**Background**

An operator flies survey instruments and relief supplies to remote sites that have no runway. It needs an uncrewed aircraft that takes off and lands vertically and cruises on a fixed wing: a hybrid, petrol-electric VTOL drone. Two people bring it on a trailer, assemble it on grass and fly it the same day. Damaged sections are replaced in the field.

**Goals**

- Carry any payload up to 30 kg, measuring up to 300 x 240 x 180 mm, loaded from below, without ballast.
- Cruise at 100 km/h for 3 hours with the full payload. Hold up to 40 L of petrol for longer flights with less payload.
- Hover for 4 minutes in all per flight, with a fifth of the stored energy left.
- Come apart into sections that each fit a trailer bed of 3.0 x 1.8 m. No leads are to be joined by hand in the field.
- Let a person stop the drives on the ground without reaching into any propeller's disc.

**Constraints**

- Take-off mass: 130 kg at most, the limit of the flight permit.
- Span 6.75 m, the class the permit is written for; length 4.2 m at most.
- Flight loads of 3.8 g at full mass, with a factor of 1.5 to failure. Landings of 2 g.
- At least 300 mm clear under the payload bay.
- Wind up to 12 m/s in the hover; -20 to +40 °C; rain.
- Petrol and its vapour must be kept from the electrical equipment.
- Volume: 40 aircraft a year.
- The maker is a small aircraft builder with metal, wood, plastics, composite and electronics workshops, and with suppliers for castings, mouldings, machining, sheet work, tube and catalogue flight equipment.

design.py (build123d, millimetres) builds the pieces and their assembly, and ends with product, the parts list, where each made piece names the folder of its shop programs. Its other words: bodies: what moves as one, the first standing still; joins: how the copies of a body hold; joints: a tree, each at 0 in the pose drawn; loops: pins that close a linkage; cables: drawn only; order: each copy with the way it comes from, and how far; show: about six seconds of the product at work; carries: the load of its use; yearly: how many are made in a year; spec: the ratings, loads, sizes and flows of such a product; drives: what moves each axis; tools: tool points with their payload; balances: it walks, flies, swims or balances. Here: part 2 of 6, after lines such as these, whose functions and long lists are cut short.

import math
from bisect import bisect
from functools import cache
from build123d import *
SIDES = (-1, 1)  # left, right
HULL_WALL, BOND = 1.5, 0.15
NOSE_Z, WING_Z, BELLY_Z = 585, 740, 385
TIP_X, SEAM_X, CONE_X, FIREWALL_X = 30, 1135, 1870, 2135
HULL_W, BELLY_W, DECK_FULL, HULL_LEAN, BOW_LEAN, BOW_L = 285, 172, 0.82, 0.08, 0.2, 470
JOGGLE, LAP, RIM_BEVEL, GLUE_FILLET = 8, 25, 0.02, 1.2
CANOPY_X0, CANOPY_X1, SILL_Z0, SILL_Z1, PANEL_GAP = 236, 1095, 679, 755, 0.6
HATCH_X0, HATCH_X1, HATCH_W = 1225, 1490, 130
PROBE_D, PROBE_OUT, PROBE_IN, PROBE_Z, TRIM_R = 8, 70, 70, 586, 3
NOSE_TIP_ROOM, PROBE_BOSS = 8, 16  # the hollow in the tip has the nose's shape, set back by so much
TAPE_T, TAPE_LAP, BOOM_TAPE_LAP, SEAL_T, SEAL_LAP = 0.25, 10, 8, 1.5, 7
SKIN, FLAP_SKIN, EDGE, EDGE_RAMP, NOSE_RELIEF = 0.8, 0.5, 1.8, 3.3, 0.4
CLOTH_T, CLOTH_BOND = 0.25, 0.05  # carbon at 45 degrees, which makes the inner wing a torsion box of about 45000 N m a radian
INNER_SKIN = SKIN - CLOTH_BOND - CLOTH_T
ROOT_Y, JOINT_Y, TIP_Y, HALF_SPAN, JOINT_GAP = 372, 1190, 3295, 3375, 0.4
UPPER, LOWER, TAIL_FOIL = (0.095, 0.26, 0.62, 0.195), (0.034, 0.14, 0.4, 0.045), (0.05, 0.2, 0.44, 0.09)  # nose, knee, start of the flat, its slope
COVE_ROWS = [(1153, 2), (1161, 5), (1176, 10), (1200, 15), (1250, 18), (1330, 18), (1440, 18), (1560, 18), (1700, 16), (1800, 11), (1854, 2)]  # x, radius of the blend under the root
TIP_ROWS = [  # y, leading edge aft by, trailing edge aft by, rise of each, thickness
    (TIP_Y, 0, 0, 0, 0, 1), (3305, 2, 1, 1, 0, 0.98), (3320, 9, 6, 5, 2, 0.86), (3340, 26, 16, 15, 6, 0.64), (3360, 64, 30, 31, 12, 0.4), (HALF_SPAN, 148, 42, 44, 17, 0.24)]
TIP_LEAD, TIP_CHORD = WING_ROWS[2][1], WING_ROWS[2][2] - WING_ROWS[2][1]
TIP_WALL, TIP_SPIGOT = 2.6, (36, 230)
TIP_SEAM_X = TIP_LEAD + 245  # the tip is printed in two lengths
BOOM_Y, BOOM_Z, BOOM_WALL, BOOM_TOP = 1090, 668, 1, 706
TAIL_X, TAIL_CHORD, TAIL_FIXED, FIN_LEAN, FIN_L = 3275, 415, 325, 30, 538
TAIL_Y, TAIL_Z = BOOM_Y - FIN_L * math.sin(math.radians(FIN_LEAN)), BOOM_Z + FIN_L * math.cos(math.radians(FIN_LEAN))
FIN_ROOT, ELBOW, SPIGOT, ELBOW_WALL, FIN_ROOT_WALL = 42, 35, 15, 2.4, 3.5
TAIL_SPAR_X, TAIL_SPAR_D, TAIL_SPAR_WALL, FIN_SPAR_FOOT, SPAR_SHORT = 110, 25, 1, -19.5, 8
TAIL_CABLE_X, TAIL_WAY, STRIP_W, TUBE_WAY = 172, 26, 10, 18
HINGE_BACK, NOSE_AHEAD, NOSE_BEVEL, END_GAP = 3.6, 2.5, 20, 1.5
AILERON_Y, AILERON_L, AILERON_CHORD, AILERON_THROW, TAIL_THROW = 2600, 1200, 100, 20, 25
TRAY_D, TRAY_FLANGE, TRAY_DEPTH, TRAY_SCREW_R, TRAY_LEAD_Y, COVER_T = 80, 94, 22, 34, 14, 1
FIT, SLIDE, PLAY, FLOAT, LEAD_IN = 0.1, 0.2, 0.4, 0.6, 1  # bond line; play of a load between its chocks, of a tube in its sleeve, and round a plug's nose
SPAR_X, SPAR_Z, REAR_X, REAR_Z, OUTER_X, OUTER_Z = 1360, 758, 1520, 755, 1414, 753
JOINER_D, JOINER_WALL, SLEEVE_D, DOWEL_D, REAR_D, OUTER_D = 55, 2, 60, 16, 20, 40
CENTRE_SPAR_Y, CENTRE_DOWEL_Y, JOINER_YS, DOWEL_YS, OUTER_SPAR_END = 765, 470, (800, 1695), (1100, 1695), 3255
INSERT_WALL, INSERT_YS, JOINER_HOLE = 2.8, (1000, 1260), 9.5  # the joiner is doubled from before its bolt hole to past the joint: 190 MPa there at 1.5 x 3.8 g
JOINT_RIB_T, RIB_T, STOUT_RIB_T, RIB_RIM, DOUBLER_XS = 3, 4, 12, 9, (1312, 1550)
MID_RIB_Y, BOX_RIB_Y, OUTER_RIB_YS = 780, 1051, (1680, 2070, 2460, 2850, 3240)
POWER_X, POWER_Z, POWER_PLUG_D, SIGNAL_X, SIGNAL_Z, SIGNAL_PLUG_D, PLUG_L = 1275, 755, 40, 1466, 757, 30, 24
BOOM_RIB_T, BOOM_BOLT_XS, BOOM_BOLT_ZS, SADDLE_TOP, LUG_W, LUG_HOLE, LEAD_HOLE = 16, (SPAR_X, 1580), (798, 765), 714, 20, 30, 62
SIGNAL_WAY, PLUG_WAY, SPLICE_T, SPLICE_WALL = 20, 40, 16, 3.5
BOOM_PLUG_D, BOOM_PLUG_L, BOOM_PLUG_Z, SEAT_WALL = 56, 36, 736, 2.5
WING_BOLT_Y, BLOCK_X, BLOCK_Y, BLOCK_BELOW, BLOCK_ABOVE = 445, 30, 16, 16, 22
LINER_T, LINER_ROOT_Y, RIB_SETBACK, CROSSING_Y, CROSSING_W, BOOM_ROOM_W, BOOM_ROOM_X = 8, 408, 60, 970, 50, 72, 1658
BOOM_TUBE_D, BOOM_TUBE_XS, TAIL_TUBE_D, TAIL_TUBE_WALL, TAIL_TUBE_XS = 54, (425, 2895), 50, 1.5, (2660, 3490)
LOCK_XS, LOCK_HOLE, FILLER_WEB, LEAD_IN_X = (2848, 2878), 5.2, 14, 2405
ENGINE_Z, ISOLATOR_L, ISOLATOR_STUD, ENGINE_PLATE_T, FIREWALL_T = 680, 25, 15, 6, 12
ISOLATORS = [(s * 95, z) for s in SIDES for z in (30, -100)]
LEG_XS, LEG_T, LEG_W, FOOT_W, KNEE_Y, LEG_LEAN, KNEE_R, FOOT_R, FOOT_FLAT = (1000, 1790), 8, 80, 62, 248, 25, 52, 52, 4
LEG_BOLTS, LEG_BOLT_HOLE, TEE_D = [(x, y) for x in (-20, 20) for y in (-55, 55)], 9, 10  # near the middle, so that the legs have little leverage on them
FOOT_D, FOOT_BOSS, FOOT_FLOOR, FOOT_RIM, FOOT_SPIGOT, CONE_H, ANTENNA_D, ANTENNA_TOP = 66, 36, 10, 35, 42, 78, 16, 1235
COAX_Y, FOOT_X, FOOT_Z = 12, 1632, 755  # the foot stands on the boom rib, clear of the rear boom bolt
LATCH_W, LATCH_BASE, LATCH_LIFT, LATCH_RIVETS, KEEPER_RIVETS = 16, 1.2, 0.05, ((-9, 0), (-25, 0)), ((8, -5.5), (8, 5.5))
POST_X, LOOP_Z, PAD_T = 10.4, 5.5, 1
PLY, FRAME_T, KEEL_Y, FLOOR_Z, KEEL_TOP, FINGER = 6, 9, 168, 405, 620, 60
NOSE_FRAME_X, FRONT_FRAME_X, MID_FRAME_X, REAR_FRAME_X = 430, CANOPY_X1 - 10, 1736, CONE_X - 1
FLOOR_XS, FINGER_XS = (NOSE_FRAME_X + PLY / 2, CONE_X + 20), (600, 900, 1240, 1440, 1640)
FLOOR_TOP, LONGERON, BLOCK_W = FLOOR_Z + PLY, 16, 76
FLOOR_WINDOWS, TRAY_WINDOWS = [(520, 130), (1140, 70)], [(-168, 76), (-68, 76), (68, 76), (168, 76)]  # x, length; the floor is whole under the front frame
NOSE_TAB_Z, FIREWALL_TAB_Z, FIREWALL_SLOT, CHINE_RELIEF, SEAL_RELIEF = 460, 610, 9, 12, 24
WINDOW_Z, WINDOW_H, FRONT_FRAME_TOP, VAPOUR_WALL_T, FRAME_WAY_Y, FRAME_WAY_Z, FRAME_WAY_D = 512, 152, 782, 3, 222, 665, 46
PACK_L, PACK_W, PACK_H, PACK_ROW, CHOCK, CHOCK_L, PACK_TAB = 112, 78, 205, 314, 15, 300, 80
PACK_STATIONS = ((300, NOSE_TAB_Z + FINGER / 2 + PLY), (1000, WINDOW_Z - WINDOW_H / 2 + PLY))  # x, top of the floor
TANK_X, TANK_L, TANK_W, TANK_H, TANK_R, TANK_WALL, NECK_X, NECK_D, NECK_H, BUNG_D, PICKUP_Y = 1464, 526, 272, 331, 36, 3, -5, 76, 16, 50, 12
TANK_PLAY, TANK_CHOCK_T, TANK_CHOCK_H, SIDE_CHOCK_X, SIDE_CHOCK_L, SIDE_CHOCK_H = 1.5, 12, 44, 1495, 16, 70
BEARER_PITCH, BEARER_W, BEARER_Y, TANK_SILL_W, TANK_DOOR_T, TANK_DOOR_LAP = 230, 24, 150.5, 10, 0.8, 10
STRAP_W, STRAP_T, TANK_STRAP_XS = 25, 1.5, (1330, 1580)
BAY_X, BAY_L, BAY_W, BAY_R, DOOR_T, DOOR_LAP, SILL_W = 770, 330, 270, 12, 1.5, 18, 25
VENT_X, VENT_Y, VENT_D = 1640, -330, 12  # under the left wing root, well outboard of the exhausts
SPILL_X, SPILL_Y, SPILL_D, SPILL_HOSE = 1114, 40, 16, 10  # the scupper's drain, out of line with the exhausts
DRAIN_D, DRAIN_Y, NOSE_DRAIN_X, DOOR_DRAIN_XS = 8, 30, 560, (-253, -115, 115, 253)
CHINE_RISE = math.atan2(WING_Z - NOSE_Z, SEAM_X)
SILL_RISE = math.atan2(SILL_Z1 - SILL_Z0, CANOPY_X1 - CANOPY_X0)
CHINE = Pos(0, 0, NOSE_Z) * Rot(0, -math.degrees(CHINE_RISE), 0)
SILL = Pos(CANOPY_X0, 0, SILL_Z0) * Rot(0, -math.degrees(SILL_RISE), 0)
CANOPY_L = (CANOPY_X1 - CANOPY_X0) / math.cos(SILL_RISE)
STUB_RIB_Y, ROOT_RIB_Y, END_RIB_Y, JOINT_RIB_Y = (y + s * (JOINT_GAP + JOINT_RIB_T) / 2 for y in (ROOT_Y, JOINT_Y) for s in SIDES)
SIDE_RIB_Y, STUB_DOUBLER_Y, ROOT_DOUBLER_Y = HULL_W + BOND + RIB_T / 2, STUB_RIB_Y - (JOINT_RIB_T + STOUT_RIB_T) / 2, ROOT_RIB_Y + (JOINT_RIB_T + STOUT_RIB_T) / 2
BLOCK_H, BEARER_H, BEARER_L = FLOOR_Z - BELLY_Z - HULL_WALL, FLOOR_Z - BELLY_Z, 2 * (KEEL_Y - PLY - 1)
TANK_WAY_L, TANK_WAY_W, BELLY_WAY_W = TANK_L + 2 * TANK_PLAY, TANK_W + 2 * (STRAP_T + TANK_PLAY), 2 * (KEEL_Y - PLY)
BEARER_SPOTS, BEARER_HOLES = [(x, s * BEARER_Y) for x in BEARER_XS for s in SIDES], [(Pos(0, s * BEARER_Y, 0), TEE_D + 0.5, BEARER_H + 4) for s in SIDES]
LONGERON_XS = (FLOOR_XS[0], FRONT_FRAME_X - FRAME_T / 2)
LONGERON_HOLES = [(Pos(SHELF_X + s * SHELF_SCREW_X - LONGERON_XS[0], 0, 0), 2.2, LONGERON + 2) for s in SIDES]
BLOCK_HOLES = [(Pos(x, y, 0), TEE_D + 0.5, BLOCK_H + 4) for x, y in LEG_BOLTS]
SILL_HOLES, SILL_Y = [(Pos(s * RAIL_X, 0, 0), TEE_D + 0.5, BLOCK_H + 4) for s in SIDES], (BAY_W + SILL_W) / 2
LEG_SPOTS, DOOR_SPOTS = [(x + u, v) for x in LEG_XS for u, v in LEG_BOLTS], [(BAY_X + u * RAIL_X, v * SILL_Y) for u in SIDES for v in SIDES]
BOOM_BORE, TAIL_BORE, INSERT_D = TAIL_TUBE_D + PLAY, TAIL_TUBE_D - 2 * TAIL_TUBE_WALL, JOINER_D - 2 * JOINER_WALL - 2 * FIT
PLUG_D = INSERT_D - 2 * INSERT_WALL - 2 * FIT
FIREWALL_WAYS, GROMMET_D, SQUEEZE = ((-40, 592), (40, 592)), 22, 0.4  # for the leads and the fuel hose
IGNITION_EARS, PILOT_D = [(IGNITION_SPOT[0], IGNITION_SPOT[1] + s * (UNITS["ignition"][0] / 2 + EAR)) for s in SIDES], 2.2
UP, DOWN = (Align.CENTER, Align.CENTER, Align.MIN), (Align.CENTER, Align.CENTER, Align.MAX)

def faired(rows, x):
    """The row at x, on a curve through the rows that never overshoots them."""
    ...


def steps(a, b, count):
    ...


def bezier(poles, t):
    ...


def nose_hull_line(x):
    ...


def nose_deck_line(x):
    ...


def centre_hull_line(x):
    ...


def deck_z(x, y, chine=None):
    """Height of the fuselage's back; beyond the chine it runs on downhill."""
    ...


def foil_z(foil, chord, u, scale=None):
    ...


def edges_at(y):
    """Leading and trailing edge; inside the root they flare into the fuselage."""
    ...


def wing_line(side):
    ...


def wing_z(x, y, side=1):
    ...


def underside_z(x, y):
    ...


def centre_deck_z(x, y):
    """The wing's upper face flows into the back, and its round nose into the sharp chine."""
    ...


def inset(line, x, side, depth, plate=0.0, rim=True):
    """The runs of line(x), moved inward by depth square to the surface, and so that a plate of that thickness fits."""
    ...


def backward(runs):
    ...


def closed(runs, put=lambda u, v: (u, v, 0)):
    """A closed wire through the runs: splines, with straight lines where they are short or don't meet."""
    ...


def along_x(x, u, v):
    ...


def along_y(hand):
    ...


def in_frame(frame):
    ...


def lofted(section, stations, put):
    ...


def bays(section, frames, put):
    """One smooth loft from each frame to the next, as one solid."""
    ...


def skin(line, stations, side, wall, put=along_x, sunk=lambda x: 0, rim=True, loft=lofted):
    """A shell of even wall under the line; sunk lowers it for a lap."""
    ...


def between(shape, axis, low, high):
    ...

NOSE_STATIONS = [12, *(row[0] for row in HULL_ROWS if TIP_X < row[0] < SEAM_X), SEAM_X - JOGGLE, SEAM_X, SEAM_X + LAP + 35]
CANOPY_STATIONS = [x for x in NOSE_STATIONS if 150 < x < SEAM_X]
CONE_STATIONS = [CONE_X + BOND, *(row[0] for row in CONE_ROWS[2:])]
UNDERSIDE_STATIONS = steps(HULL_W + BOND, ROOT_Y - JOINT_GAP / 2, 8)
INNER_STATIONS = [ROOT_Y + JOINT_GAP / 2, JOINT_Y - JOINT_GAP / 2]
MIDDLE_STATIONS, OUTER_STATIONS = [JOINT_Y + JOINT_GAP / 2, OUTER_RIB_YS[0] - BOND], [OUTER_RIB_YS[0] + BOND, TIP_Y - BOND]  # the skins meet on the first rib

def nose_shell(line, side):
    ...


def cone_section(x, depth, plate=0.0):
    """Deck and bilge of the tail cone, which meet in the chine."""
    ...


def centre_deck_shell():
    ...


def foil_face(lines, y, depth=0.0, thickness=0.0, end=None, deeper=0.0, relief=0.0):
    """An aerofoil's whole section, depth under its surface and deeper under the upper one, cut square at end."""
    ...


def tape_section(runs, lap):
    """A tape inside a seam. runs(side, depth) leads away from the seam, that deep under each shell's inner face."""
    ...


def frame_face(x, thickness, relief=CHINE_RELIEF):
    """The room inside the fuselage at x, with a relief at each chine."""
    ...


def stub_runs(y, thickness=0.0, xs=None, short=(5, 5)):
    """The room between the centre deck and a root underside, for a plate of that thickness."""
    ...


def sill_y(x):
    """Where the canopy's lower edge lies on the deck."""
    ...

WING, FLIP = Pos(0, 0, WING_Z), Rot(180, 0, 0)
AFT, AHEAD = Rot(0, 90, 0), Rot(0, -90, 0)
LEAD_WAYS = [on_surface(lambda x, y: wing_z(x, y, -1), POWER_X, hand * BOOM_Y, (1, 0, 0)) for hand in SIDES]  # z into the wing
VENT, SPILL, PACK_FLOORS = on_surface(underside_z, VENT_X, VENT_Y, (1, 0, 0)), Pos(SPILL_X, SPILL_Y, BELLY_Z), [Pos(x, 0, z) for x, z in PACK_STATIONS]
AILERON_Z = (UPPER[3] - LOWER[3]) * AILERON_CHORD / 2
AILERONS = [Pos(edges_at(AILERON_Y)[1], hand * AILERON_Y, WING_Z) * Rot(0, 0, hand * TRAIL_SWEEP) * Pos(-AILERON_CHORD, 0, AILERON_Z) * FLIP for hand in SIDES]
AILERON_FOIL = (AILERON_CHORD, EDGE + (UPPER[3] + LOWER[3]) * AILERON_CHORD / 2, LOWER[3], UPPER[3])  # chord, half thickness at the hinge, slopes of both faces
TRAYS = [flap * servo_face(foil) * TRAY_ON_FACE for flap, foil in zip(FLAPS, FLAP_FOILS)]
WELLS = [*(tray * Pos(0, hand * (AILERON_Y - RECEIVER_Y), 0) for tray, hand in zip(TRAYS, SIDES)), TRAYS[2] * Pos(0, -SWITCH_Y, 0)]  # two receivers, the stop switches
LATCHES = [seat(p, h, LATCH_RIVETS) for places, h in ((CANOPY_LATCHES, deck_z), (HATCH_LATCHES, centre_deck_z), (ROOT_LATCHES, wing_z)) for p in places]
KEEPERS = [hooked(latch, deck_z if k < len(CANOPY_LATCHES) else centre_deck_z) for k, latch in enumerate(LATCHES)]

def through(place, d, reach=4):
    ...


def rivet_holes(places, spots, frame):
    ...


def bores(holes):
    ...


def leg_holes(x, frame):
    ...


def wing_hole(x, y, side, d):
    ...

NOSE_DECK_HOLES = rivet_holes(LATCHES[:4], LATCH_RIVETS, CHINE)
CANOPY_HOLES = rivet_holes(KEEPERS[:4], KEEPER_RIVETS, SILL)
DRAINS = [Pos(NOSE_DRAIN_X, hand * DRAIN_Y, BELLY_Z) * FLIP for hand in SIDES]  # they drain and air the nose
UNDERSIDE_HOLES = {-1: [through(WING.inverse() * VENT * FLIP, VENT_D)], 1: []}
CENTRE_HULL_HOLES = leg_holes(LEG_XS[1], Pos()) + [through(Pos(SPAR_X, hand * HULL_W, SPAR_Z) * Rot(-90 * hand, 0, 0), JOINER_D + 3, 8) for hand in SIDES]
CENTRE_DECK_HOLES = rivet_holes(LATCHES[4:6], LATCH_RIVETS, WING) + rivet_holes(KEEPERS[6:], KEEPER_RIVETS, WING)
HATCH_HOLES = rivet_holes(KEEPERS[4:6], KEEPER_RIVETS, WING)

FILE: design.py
def nose_hull_holes(hand):
    holes = leg_holes(LEG_XS[0], CHINE) + [through(CHINE.inverse() * drain, DRAIN_D) for drain in DRAINS] + [through(CHINE.inverse() * Pos(*spot, BELLY_Z) * FLIP, LEG_BOLT_HOLE) for spot in DOOR_SPOTS]
    holes.append(through(CHINE.inverse() * SPILL * FLIP, SPILL_D))
    return [hole for hole in holes if hand * hole[0].position.Y > 0]


def inner_skin_holes(hand, side):
    y = hand * BOOM_Y
    if side < 0:
        return [through(WING.inverse() * LEAD_WAYS[hand > 0] * FLIP, LEAD_HOLE), *(wing_hole(x, y, -1, LUG_HOLE) for x in BOOM_BOLT_XS), wing_hole(REAR_X, hand * WING_BOLT_Y, -1, 12)]
    return [wing_hole(x, y, 1, d) for x, d in zip((*BOOM_BOLT_XS, FOOT_X), (18, 18, FOOT_BOSS + 2))] + rivet_holes(LATCHES[7 + hand:9 + hand], LATCH_RIVETS, WING)


def outer_skin_holes(hand):
    return [through(WING.inverse() * places[hand > 0], TRAY_D) for places in (TRAYS, WELLS)]


# ---------------------------------------------------------------- fuselage

def make_bay_opening():
    """The payload bay's mouth in the belly, seen square to the chine plane."""
    with BuildSketch() as opening:
        with Locations((in_frame(CHINE)(BAY_X, 0, BELLY_Z).X, 0)):
            RectangleRounded(BAY_L * math.cos(CHINE_RISE), BAY_W, BAY_R)
    return opening.sketch


def make_nose_hull(hand):
    with BuildPart() as hull:
        add(nose_shell(nose_hull_line, -1))
        split(bisect_by=Plane((0, hand * BOND, 0), z_dir=(0, hand, 0)))  # the halves meet on the keel line
        extrude(make_bay_opening(), amount=-400, mode=Mode.SUBTRACT)
        add(bores(nose_hull_holes(hand)), mode=Mode.SUBTRACT)
    return hull.part


def make_keel_tape():
    """Laps both halves of the hull from the nose to the bay; behind the bay the leg block does."""
    def section(x):
        near, far = (inset(nose_hull_line, x, -1, HULL_WALL + depth)[1][0][1] for depth in (2 * FIT, 2 * FIT + TAPE_T))
        return [[(-TAPE_LAP, near), (TAPE_LAP, near)], [(TAPE_LAP, far), (-TAPE_LAP, far)]]
    with BuildPart() as tape:
        add(bays(section, [x for x in NOSE_STATIONS[1:] if x < BAY_X - BAY_L / 2], along_x))
    return tape.part


def make_chine_tape(hand):
    """Ends at the front frame, which fills the chine; behind it the laps of centre hull and centre deck take over."""
    lines = {1: nose_deck_line, -1: nose_hull_line}
    section = lambda x: tape_section(lambda side, depth: inset(lines[side], x, side, HULL_WALL + depth)[0][:8], TAPE_LAP)
    with BuildPart() as tape:
        add(bays(section, [*NOSE_STATIONS[1:-3], FRONT_FRAME_X - FRAME_T / 2 - FIT], lambda x, u, v: Vector(x, hand * u, v)))
    return tape.part


def canopy_opening(gap=PANEL_GAP, end_gap=3 * PANEL_GAP):
    """The opening's outline seen square to the chine plane: both sides' sills, and the front and rear edges."""
    def edge(s, out):
        line = []
        for share in steps(1, -1, 12):
            x = CANOPY_X0 + s * math.cos(SILL_RISE)
            y, cut = share * sill_y(x), x
            for _ in range(8):
                cut = x - (deck_z(cut, y) - SILL_Z0 - s * math.sin(SILL_RISE)) * math.tan(SILL_RISE)
            line.append((in_frame(CHINE)(cut, y, deck_z(cut, y)).X + out, y + share * gap))
        return line
    front, rear = edge(0, -end_gap), edge(CANOPY_L, end_gap)
    sill = [(in_frame(CHINE)(x, sill_y(x), deck_z(x, sill_y(x))).X, sill_y(x) + gap) for x in steps(CANOPY_X0, CANOPY_X1, 24)]
    sill[0], sill[-1] = front[0], rear[0]
    return [sill, rear, [(x, -y) for x, y in sill[::-1]], front[::-1]]


def make_opening_outline():
    with BuildSketch() as opening:
        add(Face(closed(canopy_opening())))
        fillet(opening.vertices(), TRIM_R)
    return opening.sketch


def make_nose_deck():
    with BuildPart() as deck:
        add(nose_shell(nose_deck_line, 1))
        extrude(Pos(0, 0, -10) * make_opening_outline(), amount=400, dir=(0, 0, 1), mode=Mode.SUBTRACT)
        add(bores(NOSE_DECK_HOLES), mode=Mode.SUBTRACT)
    return deck.part


def make_canopy_seal():
    """A lip under the deck's edge, on which the canopy's front and sides land; its rear edge lies on the front frame."""
    outer, inner = (Pos(0, 0, -10) * Face(closed(canopy_opening(s * SEAL_LAP, s * SEAL_LAP))) for s in (1, -1))
    lip = skin(nose_deck_line, CANOPY_STATIONS, 1, SEAL_T, in_frame(CHINE), lambda x: HULL_WALL + FIT, loft=bays)
    with BuildPart() as seal:
        add(between(lip, "x", None, (FRONT_FRAME_X - 2 * FRAME_T) / math.cos(CHINE_RISE)))
        extrude(outer.cut(inner), amount=400, dir=(0, 0, 1), mode=Mode.INTERSECT)
        add(bores([through(CHINE.inverse() * p * Pos(*s), 6, 6) for places, spots in ((LATCHES, LATCH_RIVETS[:1]), (KEEPERS, KEEPER_RIVETS)) for p in places[:4] for s in spots]), mode=Mode.SUBTRACT)
    return seal.part


def make_canopy():
    with BuildPart() as canopy:
        add(skin(nose_deck_line, CANOPY_STATIONS, 1, HULL_WALL, in_frame(SILL), loft=bays))
        Box(CANOPY_L, 800, 400, align=(Align.MIN, Align.CENTER, Align.MIN), mode=Mode.INTERSECT)
        add(bores(CANOPY_HOLES), mode=Mode.SUBTRACT)
    return canopy.part


def nose_section(x, depth):
    upper, lower = inset(nose_deck_line, x, 1, depth), inset(nose_hull_line, x, -1, depth)
    return upper + backward(lower)


def make_nose_tip():
    put = in_frame(CHINE)
    with BuildPart() as tip:
        add(between(lofted(lambda x: nose_section(x, 0), steps(2, TIP_X + 12, 5), put), "x", None, TIP_X - BOND))
        add(between(lofted(lambda x: nose_section(x, HULL_WALL + BOND), steps(TIP_X - 14, TIP_X + 26, 4), put), "x", TIP_X - 4, TIP_X + 14))
        add(lofted(lambda x: nose_section(x - NOSE_TIP_ROOM, 0), steps(NOSE_TIP_ROOM + 4, TIP_X + 26, 5), put), mode=Mode.SUBTRACT)
        with Locations(CHINE.inverse() * Pos(0, 0, PROBE_Z) * AFT):
            with Locations((0, 0, TIP_X - 20)):
                Cylinder(PROBE_BOSS / 2, 34, align=UP)
            Cylinder(PROBE_D / 2 + FIT, 200, mode=Mode.SUBTRACT)
    return tip.part


def make_probe():
    with BuildPart() as probe:
        Cylinder(PROBE_D / 2, PROBE_OUT + PROBE_IN, align=UP)
        chamfer(probe.edges().sort_by(Axis.Z)[0], 2)
        Cylinder(1.2, PROBE_OUT + PROBE_IN, align=UP, mode=Mode.SUBTRACT)
    return probe.part


def centre_hull_shell():
    return skin(centre_hull_line, [SEAM_X + BOND, CONE_X], -1, HULL_WALL)


def make_tank_opening(width=BELLY_WAY_W):
    with BuildSketch() as opening:
        with Locations((TANK_X, 0)):
            RectangleRounded(TANK_WAY_L, width, BAY_R)
    return opening.sketch


def make_centre_hull():
    with BuildPart() as hull:
        add(centre_hull_shell())
        extrude(make_tank_opening(), amount=FLOOR_Z, mode=Mode.SUBTRACT)
        add(bores(CENTRE_HULL_HOLES), mode=Mode.SUBTRACT)
    return hull.part


def make_hatch_opening():
    with BuildSketch() as opening:
        with Locations(((HATCH_X0 + HATCH_X1) / 2, 0)):
            RectangleRounded(HATCH_X1 - HATCH_X0 + 4 * PANEL_GAP, 2 * HATCH_W + 4 * PANEL_GAP, TRIM_R)
    return opening.sketch


def make_centre_deck():
    with BuildPart() as deck:
        add(centre_deck_shell())
        with Locations((SEAM_X + BOND, 0, 0)):
            Box(CONE_X - SEAM_X - BOND, 2 * ROOT_Y - JOINT_GAP, 200, align=(Align.MIN, Align.CENTER, Align.MIN), mode=Mode.INTERSECT)
        extrude(make_hatch_opening(), amount=200, mode=Mode.SUBTRACT)
        add(bores(CENTRE_DECK_HOLES), mode=Mode.SUBTRACT)
    return deck.part


def make_top_hatch():
    with BuildPart() as hatch:
        add(centre_deck_shell())
        with Locations(((HATCH_X0 + HATCH_X1) / 2, 0, 0)):
            Box(HATCH_X1 - HATCH_X0, 2 * HATCH_W, 200, align=UP, mode=Mode.INTERSECT)
        add(bores(HATCH_HOLES), mode=Mode.SUBTRACT)
    return hatch.part


def make_root_underside(hand):
    with BuildPart() as underside:
        add(skin(wing_line(-1), UNDERSIDE_STATIONS, -1, SKIN, along_y(hand)))
        if UNDERSIDE_HOLES[hand]:
            add(bores(UNDERSIDE_HOLES[hand]), mode=Mode.SUBTRACT)
    return underside.part


def make_root_cove(hand):
    """The blend between hull and root underside: filler under a tape, which laps both."""
    def section(x):
        r, = faired(COVE_ROWS, x)
        wall = lambda z: (HULL_W - HULL_LEAN * (WING_Z - z) + FIT, z)
        roof = lambda y: (y, underside_z(x, y) - BOND - FIT)
        corner = wall(roof(HULL_W)[1])
        top = [corner, *(roof(y) for y in steps(HULL_W, HULL_W + r, 3)[1:])]
        foot = wall(corner[1] - r)
        return [top, [bezier([(top[-1][0], top[-1][1] - TAPE_T), *[(corner[0] + r / 5, corner[1] - r / 5)] * 2, (foot[0] + TAPE_T, foot[1])], t) for t in steps(0, 1, 6)], [foot, corner]]
    with BuildPart() as cove:
        add(bays(section, [x for x, _ in COVE_ROWS], lambda x, u, v: Vector(x, hand * u, v)))
    return cove.part


def cone_room(past):
    return bays(lambda x: cone_section(x, HULL_WALL), [CONE_STATIONS[0] - past, *CONE_STATIONS, CONE_STATIONS[-1] + past], along_x)


def make_tail_cone():
    with BuildPart() as cone:
        add(bays(lambda x: cone_section(x, 0), CONE_STATIONS, along_x))
        add(cone_room(JOGGLE), mode=Mode.SUBTRACT)
    return cone.part


def make_nose_frame():
    with BuildPart() as frame:
        with BuildSketch():
            add(frame_face(NOSE_FRAME_X, PLY))
            with Locations((0, 755)):
                Ellipse(215, 122, mode=Mode.SUBTRACT)
            with Locations((0, 520)), GridLocations(150, 0, 2, 1):
                RectangleRounded(130, 180, 25, mode=Mode.SUBTRACT)
            with Locations((0, NOSE_TAB_Z)), GridLocations(2 * KEEL_Y - PLY, 0, 2, 1):
                Rectangle(PLY + 2 * FIT, FINGER + 2 * FIT, mode=Mode.SUBTRACT)
            with Locations((0, deck_z(NOSE_FRAME_X, sill_y(NOSE_FRAME_X)))), GridLocations(2 * sill_y(NOSE_FRAME_X), 0, 2, 1):
                Circle(SEAL_RELIEF, mode=Mode.SUBTRACT)
            with Locations((0, BELLY_Z)):
                Circle(CHINE_RELIEF + 2, mode=Mode.SUBTRACT)  # passes the keel's tape, and water
            with Locations(*((s * 238, 570) for s in SIDES)):
                SlotOverall(170, 90, rotation=90, mode=Mode.SUBTRACT)
        extrude(amount=PLY / 2, both=True)
    return frame.part


def make_ring_frame(x, top, thickness=FRAME_T, tight=False):
    """A frame that slides over floor and keels; a tight one fills the chines, and has only a way for the leads at each side."""
    with BuildPart() as frame:
        with BuildSketch():
            add(frame_face(x, thickness, GLUE_FILLET if tight else CHINE_RELIEF))
            with Locations((0, FLOOR_Z - FIT)):
                Rectangle(2 * KEEL_Y + 2 * FIT, top - FLOOR_Z, align=(Align.CENTER, Align.MIN), mode=Mode.SUBTRACT)
            if tight:
                add(discs([(s * FRAME_WAY_Y, FRAME_WAY_Z, FRAME_WAY_D) for s in SIDES]), mode=Mode.SUBTRACT)
            else:
                with Locations(*((s * FRAME_WAY_Y, 620) for s in SIDES)):
                    SlotOverall(170, 52, rotation=90, mode=Mode.SUBTRACT)
        extrude(amount=thickness / 2, both=True)
    return frame.part


def make_front_frame():
    return make_ring_frame(FRONT_FRAME_X, FRONT_FRAME_TOP, tight=True)


def make_vapour_wall():
    """Shuts the front frame, and keeps the tank's bay from the electrics."""
    half = [(KEEL_Y - PLY - FIT, FLOOR_TOP + FIT), (KEEL_Y - PLY - FIT, KEEL_TOP + FIT), (KEEL_Y + 8, KEEL_TOP + FIT), (KEEL_Y + 8, FRONT_FRAME_TOP + 5)]
    with BuildPart() as wall:
        with BuildSketch():
            Polygon(*half, *[(-y, z) for y, z in half[::-1]], align=None)
        extrude(amount=VAPOUR_WALL_T)
    return wall.part


def make_mid_frame():
    return make_ring_frame(MID_FRAME_X, 716, PLY)


def make_rear_frame():
    return make_ring_frame(REAR_FRAME_X, 755)


def make_firewall():
    with BuildPart() as wall:
        with BuildSketch():
            add(frame_face(FIREWALL_X - FIREWALL_T / 2, FIREWALL_T))
            with Locations(*((y, ENGINE_Z + z) for y, z in ISOLATORS)):
                Circle(TEE_D / 2, mode=Mode.SUBTRACT)
            with Locations(*((s * (KEEL_Y - PLY - FIT + FIREWALL_SLOT / 2), FIREWALL_TAB_Z) for s in SIDES)):
                Rectangle(FIREWALL_SLOT, FINGER + 2 * FIT, mode=Mode.SUBTRACT)
            with Locations(*FIREWALL_WAYS):
                Circle(GROMMET_D / 2, mode=Mode.SUBTRACT)
            with Locations(*IGNITION_EARS):
                Circle(PILOT_D / 2, mode=Mode.SUBTRACT)
        extrude(amount=FIREWALL_T / 2, both=True)
    return wall.part


def spar_holes(main, rear, z=0):
    return [(SPAR_X, SPAR_Z - z, main + 2 * FIT), (REAR_X, REAR_Z - z, rear + 2 * FIT)]


def discs(spots):
    return [Pos(x, y) * Face(Wire.make_circle(d / 2)) for x, y, d in spots]


def make_keel():
    front, rear = FLOOR_XS[0], FIREWALL_X - FIREWALL_T
    horn, low, high = PACK_STATIONS[0][0] - PACK_TAB / 2 - 5, NOSE_TAB_Z - FINGER / 2, NOSE_TAB_Z + FINGER / 2
    with BuildPart() as keel:
        with BuildSketch():
            Polygon((front, FLOOR_TOP), (FLOOR_XS[1], FLOOR_TOP), (rear, 530), (rear, 700), (1640, 700), (1560, 784), (1390, 801), (1325, 801), (1295, 700), (1140, KEEL_TOP), (front, KEEL_TOP), align=None)
            with Locations(*((x, FLOOR_TOP) for x in FINGER_XS)):
                Rectangle(FINGER, 2 * PLY)
            Polygon((horn, high), (horn, high - 25), (front - 30, low), (front + PLY, low), (front + PLY, high), align=None)  # reaches through the nose frame, under the packs
            with Locations((rear, FIREWALL_TAB_Z)):
                Rectangle(2 * FIREWALL_T, FINGER)
            add(discs(spar_holes(JOINER_D, DOWEL_D) + [(2000, 592, 150), (1200, 528, 170)]), mode=Mode.SUBTRACT)
            with Locations((570, WINDOW_Z), (780, WINDOW_Z), (PACK_STATIONS[1][0] - 12, WINDOW_Z)):
                RectangleRounded(176, WINDOW_H, 30, mode=Mode.SUBTRACT)
            with Locations((1395, 556), (1595, 556), (1790, 556)):
                RectangleRounded(150, 230, 30, mode=Mode.SUBTRACT)
        extrude(amount=PLY / 2, both=True)
    return keel.part


def make_floor():
    with BuildPart() as floor:
        with BuildSketch():
            with Locations((FLOOR_XS[0], 0)):
                Rectangle(FLOOR_XS[1] - FLOOR_XS[0], 2 * KEEL_Y, align=(Align.MIN, Align.CENTER))
            with Locations(*((x, s * KEEL_Y) for x in FINGER_XS for s in SIDES)):
                Rectangle(FINGER + 2 * FIT, 2 * PLY, mode=Mode.SUBTRACT)
            add(discs([(*spot, TEE_D) for spot in LEG_SPOTS + DOOR_SPOTS + BEARER_SPOTS]), mode=Mode.SUBTRACT)
            add(make_tank_opening(TANK_WAY_W), mode=Mode.SUBTRACT)
            with Locations((BAY_X, 0)):
                RectangleRounded(BAY_L, BAY_W, BAY_R, mode=Mode.SUBTRACT)
            for x, length in FLOOR_WINDOWS:
                with Locations((x, 0)), GridLocations(0, 144, 1, 2):
                    RectangleRounded(length, 116, 25, mode=Mode.SUBTRACT)
        extrude(amount=PLY)
    return floor.part


def make_pack_floor():
    with BuildPart() as floor:
        with BuildSketch():
            Rectangle(PACK_L + 2 * CHOCK + 2, 2 * (KEEL_Y - PLY - FIT))
            Rectangle(PACK_TAB, 2 * KEEL_Y)
            with GridLocations(0, PACK_ROW + STRAP_T - 4, 1, 2):
                Rectangle(STRAP_W + 3, PLY, mode=Mode.SUBTRACT)
            with GridLocations(0, (PACK_ROW - PACK_W) / 3, 1, 3):
                RectangleRounded(PACK_L - 36, 44, 12, mode=Mode.SUBTRACT)
        extrude(amount=-PLY)
    return floor.part


def make_tank_chock():
    with BuildPart() as chock:
        Box(TANK_CHOCK_T, 2 * (KEEL_Y - PLY - FIT), TANK_CHOCK_H)
    return chock.part


SIDE_CHOCK_W = KEEL_Y - PLY - FIT - TANK_WAY_W / 2


def make_side_chock():
    with BuildPart() as chock:
        Box(SIDE_CHOCK_L, SIDE_CHOCK_W, SIDE_CHOCK_H, align=UP)
    return chock.part


def make_tank_tray():
    with BuildPart() as tray:
        with BuildSketch():
            RectangleRounded(2 * BEARER_PITCH + BEARER_W, TANK_W, BAY_R)
            for x, length in TRAY_WINDOWS:
                with Locations((x, 0)), GridLocations(0, TANK_W / 2 - 12, 1, 2):
                    RectangleRounded(length, 100, 20, mode=Mode.SUBTRACT)
        extrude(amount=PLY)
    return tray.part


def make_tank_bearer():
    """Carries the tray; its ends are screwed up against the floor, with the door under them."""
    with BuildPart() as bearer:
        Box(BEARER_W, BEARER_L, BEARER_H, align=DOWN)
        add(bores(BEARER_HOLES), mode=Mode.SUBTRACT)
    return bearer.part


def make_tank_sill():
    """Ties the edge of the belly's opening to the floor."""
    with BuildPart() as sill:
        Box(TANK_WAY_L, TANK_SILL_W, BLOCK_H, align=DOWN)
    return sill.part


def make_tank_door():
    with BuildPart() as door:
        with BuildSketch():
            with Locations((TANK_X, 0)):
                RectangleRounded(TANK_WAY_L + 2 * TANK_DOOR_LAP, BELLY_WAY_W + 2 * TANK_DOOR_LAP, BAY_R + TANK_DOOR_LAP)
            add(discs([(*spot, LEG_BOLT_HOLE) for spot in BEARER_SPOTS] + [(TANK_X + x, s * DRAIN_Y, DRAIN_D) for x in DOOR_DRAIN_XS for s in SIDES]), mode=Mode.SUBTRACT)
        extrude(amount=-TANK_DOOR_T)
    return door.part


def make_longeron():
    with BuildPart() as longeron:
        Box(LONGERON_XS[1] - LONGERON_XS[0], LONGERON, LONGERON, align=(Align.MIN, Align.CENTER, Align.MAX))
        add(bores(LONGERON_HOLES), mode=Mode.SUBTRACT)
    return longeron.part


def make_pack_chock():
    with BuildPart() as chock:
        Box(CHOCK, CHOCK_L, CHOCK)
    return chock.part


def make_leg_block():
    with BuildPart() as block:
        Box(BLOCK_W, 2 * KEEL_Y, BLOCK_H, align=DOWN)
        add(bores(BLOCK_HOLES), mode=Mode.SUBTRACT)
    return block.part


def make_bay_sill():
    with BuildPart() as sill:
        Box(BAY_L, SILL_W, BLOCK_H, align=DOWN)
        add(bores(SILL_HOLES), mode=Mode.SUBTRACT)
    return sill.part


def make_spar_doubler():
    """Widens the keel's bearing on both spars."""
    with BuildPart() as doubler:
        with BuildSketch() as outline:
            Polygon((SPAR_X - 48, 721), (SPAR_X + 40, 721), (REAR_X + 25, 735), (REAR_X + 25, 776), (SPAR_X + 40, 802), (SPAR_X - 48, 802), align=None)
            fillet(outline.vertices(), 15)
            add(discs(spar_holes(JOINER_D, DOWEL_D)), mode=Mode.SUBTRACT)
        extrude(amount=PLY / 2, both=True)
    return doubler.part


def make_doubler(face, main, rear):
    """Reaches from skin to skin. The booms' pitching torque crosses the root as two opposed forces, with which the spars bear on it."""
    with BuildPart() as doubler:
        with BuildSketch():
            add(face)
            add(discs(spar_holes(main, rear, WING_Z) + [(SIGNAL_X, SIGNAL_Z - WING_Z, PLUG_WAY)]), mode=Mode.SUBTRACT)
        extrude(amount=STOUT_RIB_T / 2, both=True)
    return doubler.part


def make_stub_doubler():
    return make_doubler(Face(closed(stub_runs(STUB_DOUBLER_Y, STOUT_RIB_T, DOUBLER_XS))), JOINER_D, DOWEL_D)


def make_root_doubler():
    return make_doubler(between(foil_face(wing_line, ROOT_DOUBLER_Y, SKIN + FIT, STOUT_RIB_T, rib_end(ROOT_DOUBLER_Y)), "x", *DOUBLER_XS), SLEEVE_D, REAR_D)


def make_hatch_rail():
    """The ledge under the hatch's edge; it sits on both spars."""
    top = [(x, min(centre_deck_z(x, HATCH_W + s * FRAME_T / 2) for s in SIDES) - HULL_WALL - 1.5 * BOND) for x in steps(HATCH_X0 - 25, REAR_X + 25, 14)]
    with BuildPart() as rail:
        with BuildSketch():
            add(Face(closed([top, [(top[-1][0], SPAR_Z), (SPAR_X - 38, SPAR_Z)], [(SPAR_X - 48, 785), (top[0][0], 790)]])))
            add(discs(spar_holes(JOINER_D, DOWEL_D)), mode=Mode.SUBTRACT)
        extrude(amount=FRAME_T / 2, both=True)
    return rail.part


def leg_corners():
    """Corners of the bow's middle plane, from the middle to the tip of one foot."""
    top, low = BELLY_Z - LEG_T / 2, LEG_T / 2
    ankle = KNEE_Y + (top - low) * math.tan(math.radians(LEG_LEAN))
    return [(KNEE_Y, top), (ankle, low), (ankle + (FOOT_R + LEG_T / 2) * math.tan(math.radians(45 - LEG_LEAN / 2)) + FOOT_FLAT, low)]


def leg_face(side):
    """The bow's upper (1) or lower (-1) face, from foot to foot."""
    knee, ankle, toe = leg_corners()
    slide, lift = side * LEG_T / 2 * math.tan(math.radians(45 - LEG_LEAN / 2)), side * LEG_T / 2
    half = [(knee[0] + slide, knee[1] + lift), (ankle[0] + slide, ankle[1] + lift), (toe[0], toe[1] + lift)]
    radii = FOOT_R + LEG_T / 2 - lift, KNEE_R + LEG_T / 2 + lift
    return [(-y, z) for y, z in half[::-1]] + half, [*radii, *radii[::-1]]


def make_leg_bow():
    corners, drop = leg_corners(), 1 - math.sin(math.radians(LEG_LEAN))
    knee_z, foot_z = corners[0][1] - (KNEE_R + LEG_T / 2) * drop, corners[1][1] + (FOOT_R + LEG_T / 2) * drop
    (upper, upper_radii), (lower, lower_radii) = leg_face(1), leg_face(-1)
    with BuildPart() as bow:
        with BuildSketch(Plane.YZ) as section:
            Polygon(*lower, *upper[::-1], align=None)
            for corner, radius in zip(upper[1:-1] + lower[1:-1], upper_radii + lower_radii):
                fillet(section.vertices().sort_by_distance((*corner, 0))[0], radius)
        extrude(amount=LEG_W / 2, both=True)
        with BuildSketch(Plane.XZ):
            taper = [(FOOT_W / 2, -1), (FOOT_W / 2, foot_z), (LEG_W / 2, knee_z), (LEG_W / 2, BELLY_Z + 1)]
            Polygon(*taper, *[(-x, z) for x, z in taper[::-1]], align=None)
        extrude(amount=600, both=True, mode=Mode.INTERSECT)
        with Locations(*((x, y, BELLY_Z) for x, y in LEG_BOLTS)):
            Hole(LEG_BOLT_HOLE / 2)
    return bow.part

# ---------------------------------------------------------------- wing

def make_inner_skin(hand, side):
    with BuildPart() as panel:
        add(skin(wing_line(side), INNER_STATIONS, side, INNER_SKIN, along_y(hand)))
        add(bores(inner_skin_holes(hand, side)), mode=Mode.SUBTRACT)
    return panel.part


def make_inner_cloth(hand, side):
    """Lies on the whole inside of a skin, under ribs and liner."""
    with BuildPart() as cloth:
        add(skin(wing_line(side), INNER_STATIONS, side, CLOTH_T, along_y(hand), lambda y: INNER_SKIN + CLOTH_BOND))
        add(bores(inner_skin_holes(hand, side)), mode=Mode.SUBTRACT)
    return cloth.part


def make_middle_skin(hand, side):
    with BuildPart() as panel:
        add(skin(wing_line(side), MIDDLE_STATIONS, side, SKIN, along_y(hand)))
    return panel.part


def make_aileron_notch(hand):
    with BuildSketch() as notch:
        with Locations(Pos(0, 0, -WING_Z - AILERON_Z) * AILERONS[hand > 0] * FLIP * Pos(-HINGE_BACK, 0)):
            RectangleRounded(AILERON_CHORD + 20, AILERON_L + 2 * END_GAP, TRIM_R, align=(Align.MIN, Align.CENTER))
    return notch.sketch


def outer_shell(hand, side):
    return skin(wing_line(side), OUTER_STATIONS, side, SKIN, along_y(hand))


def make_outer_skin(hand, side):
    with BuildPart() as panel:
        add(outer_shell(hand, side))
        extrude(make_aileron_notch(hand), amount=40, both=True, mode=Mode.SUBTRACT)
        if side < 0:
            add(bores(outer_skin_holes(hand)), mode=Mode.SUBTRACT)
    return panel.part


def make_bay_rib():
    """Closes the wing beside the aileron."""
    with BuildPart() as rib:
        with BuildSketch():
            Polygon(*wedge_corners(-HINGE_BACK, AILERON_CHORD - 8, AILERON_FOIL), align=None)
        extrude(amount=RIB_T / 2, both=True)
    return rib.part


def tip_face(y, u, side):
    """The point, x and height, on the tip's upper or lower face, the fraction u of the chord behind its leading edge."""
    back, rake, lead_rise, trail_rise, thick = faired(TIP_ROWS, max(y, TIP_Y))
    chord = TIP_CHORD + rake - back
    return TIP_LEAD + back + u * chord, side * foil_z(UPPER if side > 0 else LOWER, chord, u * chord, TIP_CHORD * thick) + lead_rise + (trail_rise - lead_rise) * u


def tip_section(y):
    return [[tip_face(y, (k / 18) ** 2, (k > 0) - (k < 0)) for k in range(18, -19, -1)]]


def tip_room(y):
    return [[(x, z - side * TIP_WALL) for x, z in (tip_face(y, u, side) for u in steps(0.11, 0.6, 10)[::-side])] for side in (1, -1)]


def tip_body(hand):
    return lofted(tip_section, steps(TIP_Y, HALF_SPAN, 30), along_y(hand))


def make_wing_tip(hand):
    spigot = between(foil_face(wing_line, TIP_Y, SKIN + 2 * FIT, 0, TIP_LEAD + TIP_SPIGOT[1]), "x", TIP_LEAD + TIP_SPIGOT[0], None)
    with BuildPart() as tip:
        add(between(tip_body(hand), "x", None, TIP_SEAM_X))
        add(along_span(spigot, hand * (TIP_Y - SPIGOT), hand * (TIP_Y + 2)))
        add(lofted(tip_room, steps(TIP_Y - SPIGOT - 1, TIP_ROWS[-3][0] + 8, 21), along_y(hand)), mode=Mode.SUBTRACT)
    return tip.part


def make_tip_tail(hand):
    with BuildPart() as tail:
        add(tip_body(hand))
        split(bisect_by=Plane.YZ.offset(TIP_SEAM_X))
    return tail.part


def rib_end(y):
    on_aileron = abs(y - AILERON_Y) < AILERON_L / 2 + STRIP_W
    return edges_at(y)[1] - (AILERON_CHORD + HINGE_BACK + STRIP_W + 1 if on_aileron else 50)


def make_rib(y, thickness, holes, deeper=0.0, start=None, tight=False):
    """A rib with its tube and cable holes, lightened behind them unless it is tight."""
    end = rib_end(y)
    for x in range(REAR_X + 55 if y < DOWEL_YS[1] else REAR_X + 5, int(end) - 25, 58):
        top, low = (wing_z(x, y, side) - WING_Z for side in (1, -1))
        if top - low > 2 * RIB_RIM + 14 and not tight:
            holes = holes + [(x, (top + low) / 2, round(min(top - low - 2 * RIB_RIM - 2, 44)))]
    with BuildPart() as rib:
        with BuildSketch():
            add(between(foil_face(wing_line, y, SKIN + FIT, thickness, end, deeper, NOSE_RELIEF), "x", start, None))
            add(discs(holes), mode=Mode.SUBTRACT)
        extrude(amount=thickness / 2, both=True)
    return rib.part


POWER_HOLE, SIGNAL_HOLE = (POWER_X, POWER_Z - WING_Z, POWER_PLUG_D + 2 * FIT), (SIGNAL_X, SIGNAL_Z - WING_Z, SIGNAL_PLUG_D + 2 * FIT)
OUTER_HOLE, WEB_HOLE, LEAD_WAY = (OUTER_X, OUTER_Z - WING_Z, OUTER_D + 2 * FIT), (1418, 20, 36), (SIGNAL_X, SIGNAL_Z - WING_Z, SIGNAL_WAY)
VENT_WAY = (VENT_X, 20, 8)
# ASA grows and carbon doesn't: the outer wing's skins are fast to its tubes at the joint rib only, and all other ribs slide on the waxed tubes
SLIP_HOLES = [(SPAR_X, SPAR_Z - WING_Z, JOINER_D + PLAY), (REAR_X, REAR_Z - WING_Z, DOWEL_D + PLAY), (OUTER_X, OUTER_Z - WING_Z, OUTER_D + PLAY)]


def make_side_rib():
    """Closes the fuselage's side at the wing: it is bonded to hull, deck and root underside."""
    with BuildPart() as rib:
        with BuildSketch():
            add(Face(closed(stub_runs(SIDE_RIB_Y, RIB_T, short=(8, 18)))))
            add(discs(spar_holes(JOINER_D, DOWEL_D, WING_Z) + [POWER_HOLE, SIGNAL_HOLE, VENT_WAY]), mode=Mode.SUBTRACT)
        extrude(amount=RIB_T / 2, both=True)
    return rib.part


def make_stub_rib():
    return make_rib(STUB_RIB_Y, JOINT_RIB_T, spar_holes(JOINER_D, DOWEL_D, WING_Z) + [POWER_HOLE, SIGNAL_HOLE], HULL_WALL - SKIN + FIT, tight=True)


def make_root_rib():
    return make_rib(ROOT_RIB_Y, JOINT_RIB_T, spar_holes(SLEEVE_D, REAR_D, WING_Z) + [POWER_HOLE, SIGNAL_HOLE])


def make_mid_rib():
    return make_rib(MID_RIB_Y, PLY, spar_holes(SLEEVE_D, REAR_D, WING_Z) + [POWER_HOLE, SIGNAL_HOLE, WEB_HOLE])


def make_box_rib():
    """Stands beside the boom rib, takes its torque from both spars, and hands it to the skins."""
    return make_rib(BOX_RIB_Y, STOUT_RIB_T, spar_holes(SLEEVE_D, REAR_D, WING_Z) + [POWER_HOLE, LEAD_WAY, (POWER_X - 44, 10, 26)])


def make_end_rib():
    return make_rib(END_RIB_Y, JOINT_RIB_T, spar_holes(SLEEVE_D, REAR_D, WING_Z) + [POWER_HOLE, SIGNAL_HOLE, WEB_HOLE])


def make_joint_rib():
    return make_rib(JOINT_RIB_Y, JOINT_RIB_T, spar_holes(JOINER_D, DOWEL_D, WING_Z) + [POWER_HOLE, SIGNAL_HOLE, OUTER_HOLE])


def make_first_rib():
    return make_rib(OUTER_RIB_YS[0], STOUT_RIB_T, [*SLIP_HOLES, LEAD_WAY])


def light_rib(y):
    """It stands back from the nose, where the liners run through."""
    return make_rib(y, RIB_T, [LEAD_WAY, SLIP_HOLES[-1]], start=edges_at(y)[0] + RIB_SETBACK)


def make_second_rib():
    return light_rib(OUTER_RIB_YS[1])


def make_third_rib():
    return light_rib(OUTER_RIB_YS[2])


def make_fourth_rib():
    return light_rib(OUTER_RIB_YS[3])


def make_fifth_rib():
    return light_rib(OUTER_RIB_YS[4])


SPLICE_BORES = [(SPAR_X, SPAR_Z, JOINER_D + 2 * FIT), (OUTER_X, OUTER_Z, OUTER_D + 2 * FIT)]


def make_splice_outline():
    (a, ra), (b, rb) = ((Vector(x, z), d / 2 + SPLICE_WALL) for x, z, d in SPLICE_BORES)
    along, spread = (b - a).normalized(), math.degrees(math.acos((ra - rb) / (b - a).length))
    upper, lower = (along.rotate(Axis.Z, s * spread) for s in (1, -1))
    with BuildSketch() as outline:
        with BuildLine():
            ThreePointArc(a + upper * ra, a - along * ra, a + lower * ra)
            Line(a + lower * ra, b + lower * rb)
            ThreePointArc(b + lower * rb, b + along * rb, b + upper * rb)
            Line(b + upper * rb, a + upper * ra)
        make_face()
    return outline.sketch


def make_splice_link():
    """Hands the outer spar's bending on to the joiner."""
    with BuildPart() as link:
        with BuildSketch():
            add(make_splice_outline())
            add(discs(SPLICE_BORES), mode=Mode.SUBTRACT)
        extrude(amount=SPLICE_T / 2, both=True)
    return link.part


BOLT_BLOCK_HOLES = [(Pos(0, BLOCK_Y / 2, 0) * Rot(-90, 0, 0), REAR_D + 0.25, BLOCK_Y + REAR_D / 2), (Pos(0, 0, -BLOCK_BELOW) * FLIP, LOCK_HOLE, BLOCK_BELOW)]
BOLT_BLOCK_THREADS = [(Pos(0, 0, BLOCK_ABOVE), 5, BLOCK_ABOVE - REAR_D / 2 + 1)]


def make_bolt_block():
    """The wing bolt passes from below through this block, the rear spar and the fuselage's dowel."""
    with BuildPart() as block:
        with Locations((0, 0, -BLOCK_BELOW)):
            Box(BLOCK_X, BLOCK_Y, BLOCK_BELOW + BLOCK_ABOVE, align=UP)
        add(bores(BOLT_BLOCK_HOLES + BOLT_BLOCK_THREADS), mode=Mode.SUBTRACT)
    return block.part


def make_latch_pad():
    with BuildPart() as pad:
        with BuildSketch():
            with Locations((sum(x for x, _ in LATCH_RIVETS) / 2, 0)):
                RectangleRounded(25, 10, 2)
            with Locations(*LATCH_RIVETS):
                Circle(1.25, mode=Mode.SUBTRACT)
        extrude(amount=-PAD_T)
    return pad.part


def make_socket_seat():
    """Holds the wing's half of the boom connector; its cheeks lie on the sleeve, each side of the boom rib."""
    r, (x, z) = BOOM_PLUG_D / 2 + FIT, (SPAR_X - POWER_X, SPAR_Z - BOOM_PLUG_Z)
    with BuildPart() as seat:
        with BuildSketch(Plane.XZ):
            Polygon((r - 10, 0), (x - 12, 0), (x - 12, 2 * z), (x - 30, 2 * z), (r - 10, 16), align=None)
            with Locations((x, z)):
                Circle(SLEEVE_D / 2 + FIT, mode=Mode.SUBTRACT)
        extrude(amount=BOOM_RIB_T / 2 + 10, both=True)
        Box(4 * x, BOOM_RIB_T + 2 * SLIDE, 6 * z, mode=Mode.SUBTRACT)
        Cylinder(r + SEAT_WALL, 7, align=UP)
        Cylinder(r, 4 * z, mode=Mode.SUBTRACT)
    return seat.part


def make_plug_seat():
    """Holds the boom's half of the connector on the tube."""
    r, top = BOOM_PLUG_D / 2 + FIT, BOOM_PLUG_Z - JOINT_GAP - BOOM_PLUG_L - BOOM_Z
    with BuildPart() as seat:
        with Locations((0, 0, top)):
            Box(40, 40, top - 14, align=DOWN)
            Cylinder(r + SEAT_WALL - 0.5, 5)
            Cylinder(r, 3, align=UP, mode=Mode.SUBTRACT)
        Cylinder(BOOM_TUBE_D / 2 + FIT, 4 * r, rotation=(0, 90, 0), mode=Mode.SUBTRACT)
    return seat.part


def make_boom_rib_outline():
    (x0, x1), (z0, z1), w = BOOM_BOLT_XS, BOOM_BOLT_ZS, LUG_W / 2
    with BuildSketch() as outline:
        Polygon((x0 - w, SADDLE_TOP), (x0 + w, SADDLE_TOP), (x0 + w, 724), (x1 - w, 734), (x1 - w, SADDLE_TOP), (x1 + w, SADDLE_TOP), (x1 + w, 735), (FOOT_X + 22, 737), (FOOT_X + 22, FOOT_Z), (FOOT_X - 21, FOOT_Z), (x1 + 14, z1), (x1 - 22, z1),
                (REAR_X + 10, 776), (x0 + 40, 792), (x0 + 12, z0), (x0 - 12, z0), (x0 - 37, 782), (x0 - 37, 734), (x0 - w, 724), align=None)
        fillet(outline.vertices(), 4.5)
    return outline.sketch


BOOM_RIB_BORES = spar_holes(SLEEVE_D, REAR_D) + [(SIGNAL_X, SIGNAL_Z, 36), (1419, 759, 42)]
BOOM_RIB_HOLES = [(Pos(x, z, 0) * Rot(-90, 0, 0), 8.5, z - SADDLE_TOP + 4) for x, z in zip(BOOM_BOLT_XS, BOOM_BOLT_ZS)] + [(Pos(FOOT_X, FOOT_Z, 0) * Rot(-90, 0, 0), 8, 22)]  # the last is tapped for the antenna's foot


def make_boom_rib():
    with BuildPart() as rib:
        with BuildSketch():
            add(make_boom_rib_outline())
            add(discs(BOOM_RIB_BORES), mode=Mode.SUBTRACT)
        extrude(amount=BOOM_RIB_T / 2, both=True)
        add(bores(BOOM_RIB_HOLES), mode=Mode.SUBTRACT)
    return rib.part


def make_tube(d, wall, length, holes=(), lead_in=0.0):
    """A tube along x from the origin."""
    with BuildPart() as tube:
        with BuildSketch(Plane.YZ):
            Circle(d / 2)
            Circle(d / 2 - wall, mode=Mode.SUBTRACT)
        extrude(amount=length)
        if lead_in:
            chamfer(tube.edges().filter_by(GeomType.CIRCLE).group_by(SortBy.RADIUS)[-1 if lead_in > 0 else 0], abs(lead_in))
        if holes:
            add(bores(holes), mode=Mode.SUBTRACT)
    return tube.part


def cross(x, d, tube, turn=0, walls=2):
    return Pos(x, 0, 0) * Rot(turn, 0, 0) * Pos(0, 0, tube / 2), d, tube + d / 2 if walls == 2 else tube / 2


PANEL_L = JOINT_Y - ROOT_Y - JOINT_GAP
TUBE_SIZES = {  # diameter, wall, length, holes, lead-in outside or (negative) inside
    "centre_spar": (JOINER_D, 4, 2 * CENTRE_SPAR_Y, [], 2 * LEAD_IN),
    "centre_dowel": (DOWEL_D, 4, 2 * CENTRE_DOWEL_Y, [cross(CENTRE_DOWEL_Y + s * WING_BOLT_Y, LOCK_HOLE, DOWEL_D) for s in SIDES], 2 * LEAD_IN),
    "sleeve": (SLEEVE_D, (SLEEVE_D - JOINER_D - PLAY) / 2, PANEL_L, [cross(BOOM_Y - INNER_STATIONS[0], 8.5, SLEEVE_D)]),
    "rear_spar": (REAR_D, (REAR_D - DOWEL_D - PLAY) / 2, PANEL_L, [cross(WING_BOLT_Y - INNER_STATIONS[0], LOCK_HOLE, REAR_D)]),
    "joiner": (JOINER_D, JOINER_WALL, JOINER_YS[1] - JOINER_YS[0], [cross(BOOM_Y - JOINER_YS[0], JOINER_HOLE, JOINER_D)], LEAD_IN),
    "insert": (INSERT_D, INSERT_WALL, INSERT_YS[1] - INSERT_YS[0], [cross(BOOM_Y - INSERT_YS[0], JOINER_HOLE, INSERT_D)], LEAD_IN),
    "outer_dowel": (DOWEL_D, 3, DOWEL_YS[1] - DOWEL_YS[0], [], 2 * LEAD_IN),
    "boom_tube": (BOOM_TUBE_D, (BOOM_TUBE_D - BOOM_BORE) / 2, BOOM_TUBE_XS[1] - BOOM_TUBE_XS[0], [cross(x - BOOM_TUBE_XS[0], LOCK_HOLE, BOOM_TUBE_D) for x in LOCK_XS]
                  + [cross(LEAD_IN_X - BOOM_TUBE_XS[0], TUBE_WAY, BOOM_TUBE_D, 0, 1)], -LEAD_IN),
    "tail_tube": (TAIL_TUBE_D, TAIL_TUBE_WALL, TAIL_TUBE_XS[1] - TAIL_TUBE_XS[0], [cross(x - TAIL_TUBE_XS[0], LOCK_HOLE, TAIL_TUBE_D) for x in LOCK_XS]
                  + [cross(TAIL_X + x - TAIL_TUBE_XS[0], d, TAIL_TUBE_D, -90, 1) for x, d in ((TAIL_SPAR_X, TAIL_SPAR_D + 0.25), (TAIL_CABLE_X, TUBE_WAY))]),
    "fin_spar": (TAIL_SPAR_D, TAIL_SPAR_WALL, FIN_L - SPAR_SHORT - FIN_SPAR_FOOT, []),
    "tail_spar": (TAIL_SPAR_D, TAIL_SPAR_WALL, 2 * (TAIL_Y - SPAR_SHORT), [])}


PLUG_HOLES = [cross(0, 8.5, PLUG_D)]


def make_joiner_plug():
    """Fills the joiner where the front boom bolt passes, and keeps the bolt off the carbon; a waxed, stepped pin places it while the glue sets."""
    with BuildPart() as plug:
        Cylinder(PLUG_D / 2, BOOM_RIB_T, rotation=(0, 90, 0))
        add(bores(PLUG_HOLES), mode=Mode.SUBTRACT)
    return plug.part


def make_tube_filler():
    """Bears the tail's lock bolts inside the tube; the leads pass beside its web."""
    with BuildPart() as filler:
        with BuildSketch(Plane.YZ):
            Circle(TAIL_BORE / 2 - FIT)
            Circle(TAIL_BORE / 2 - FIT - 2, mode=Mode.SUBTRACT)
            Rectangle(FILLER_WEB, TAIL_BORE - 3)
        extrude(amount=(LOCK_XS[1] - LOCK_XS[0]) / 2 + 8, both=True)
        add(bores([cross(x - sum(LOCK_XS) / 2, LOCK_HOLE + 0.8, TAIL_TUBE_D) for x in LOCK_XS]), mode=Mode.SUBTRACT)
    return filler.part
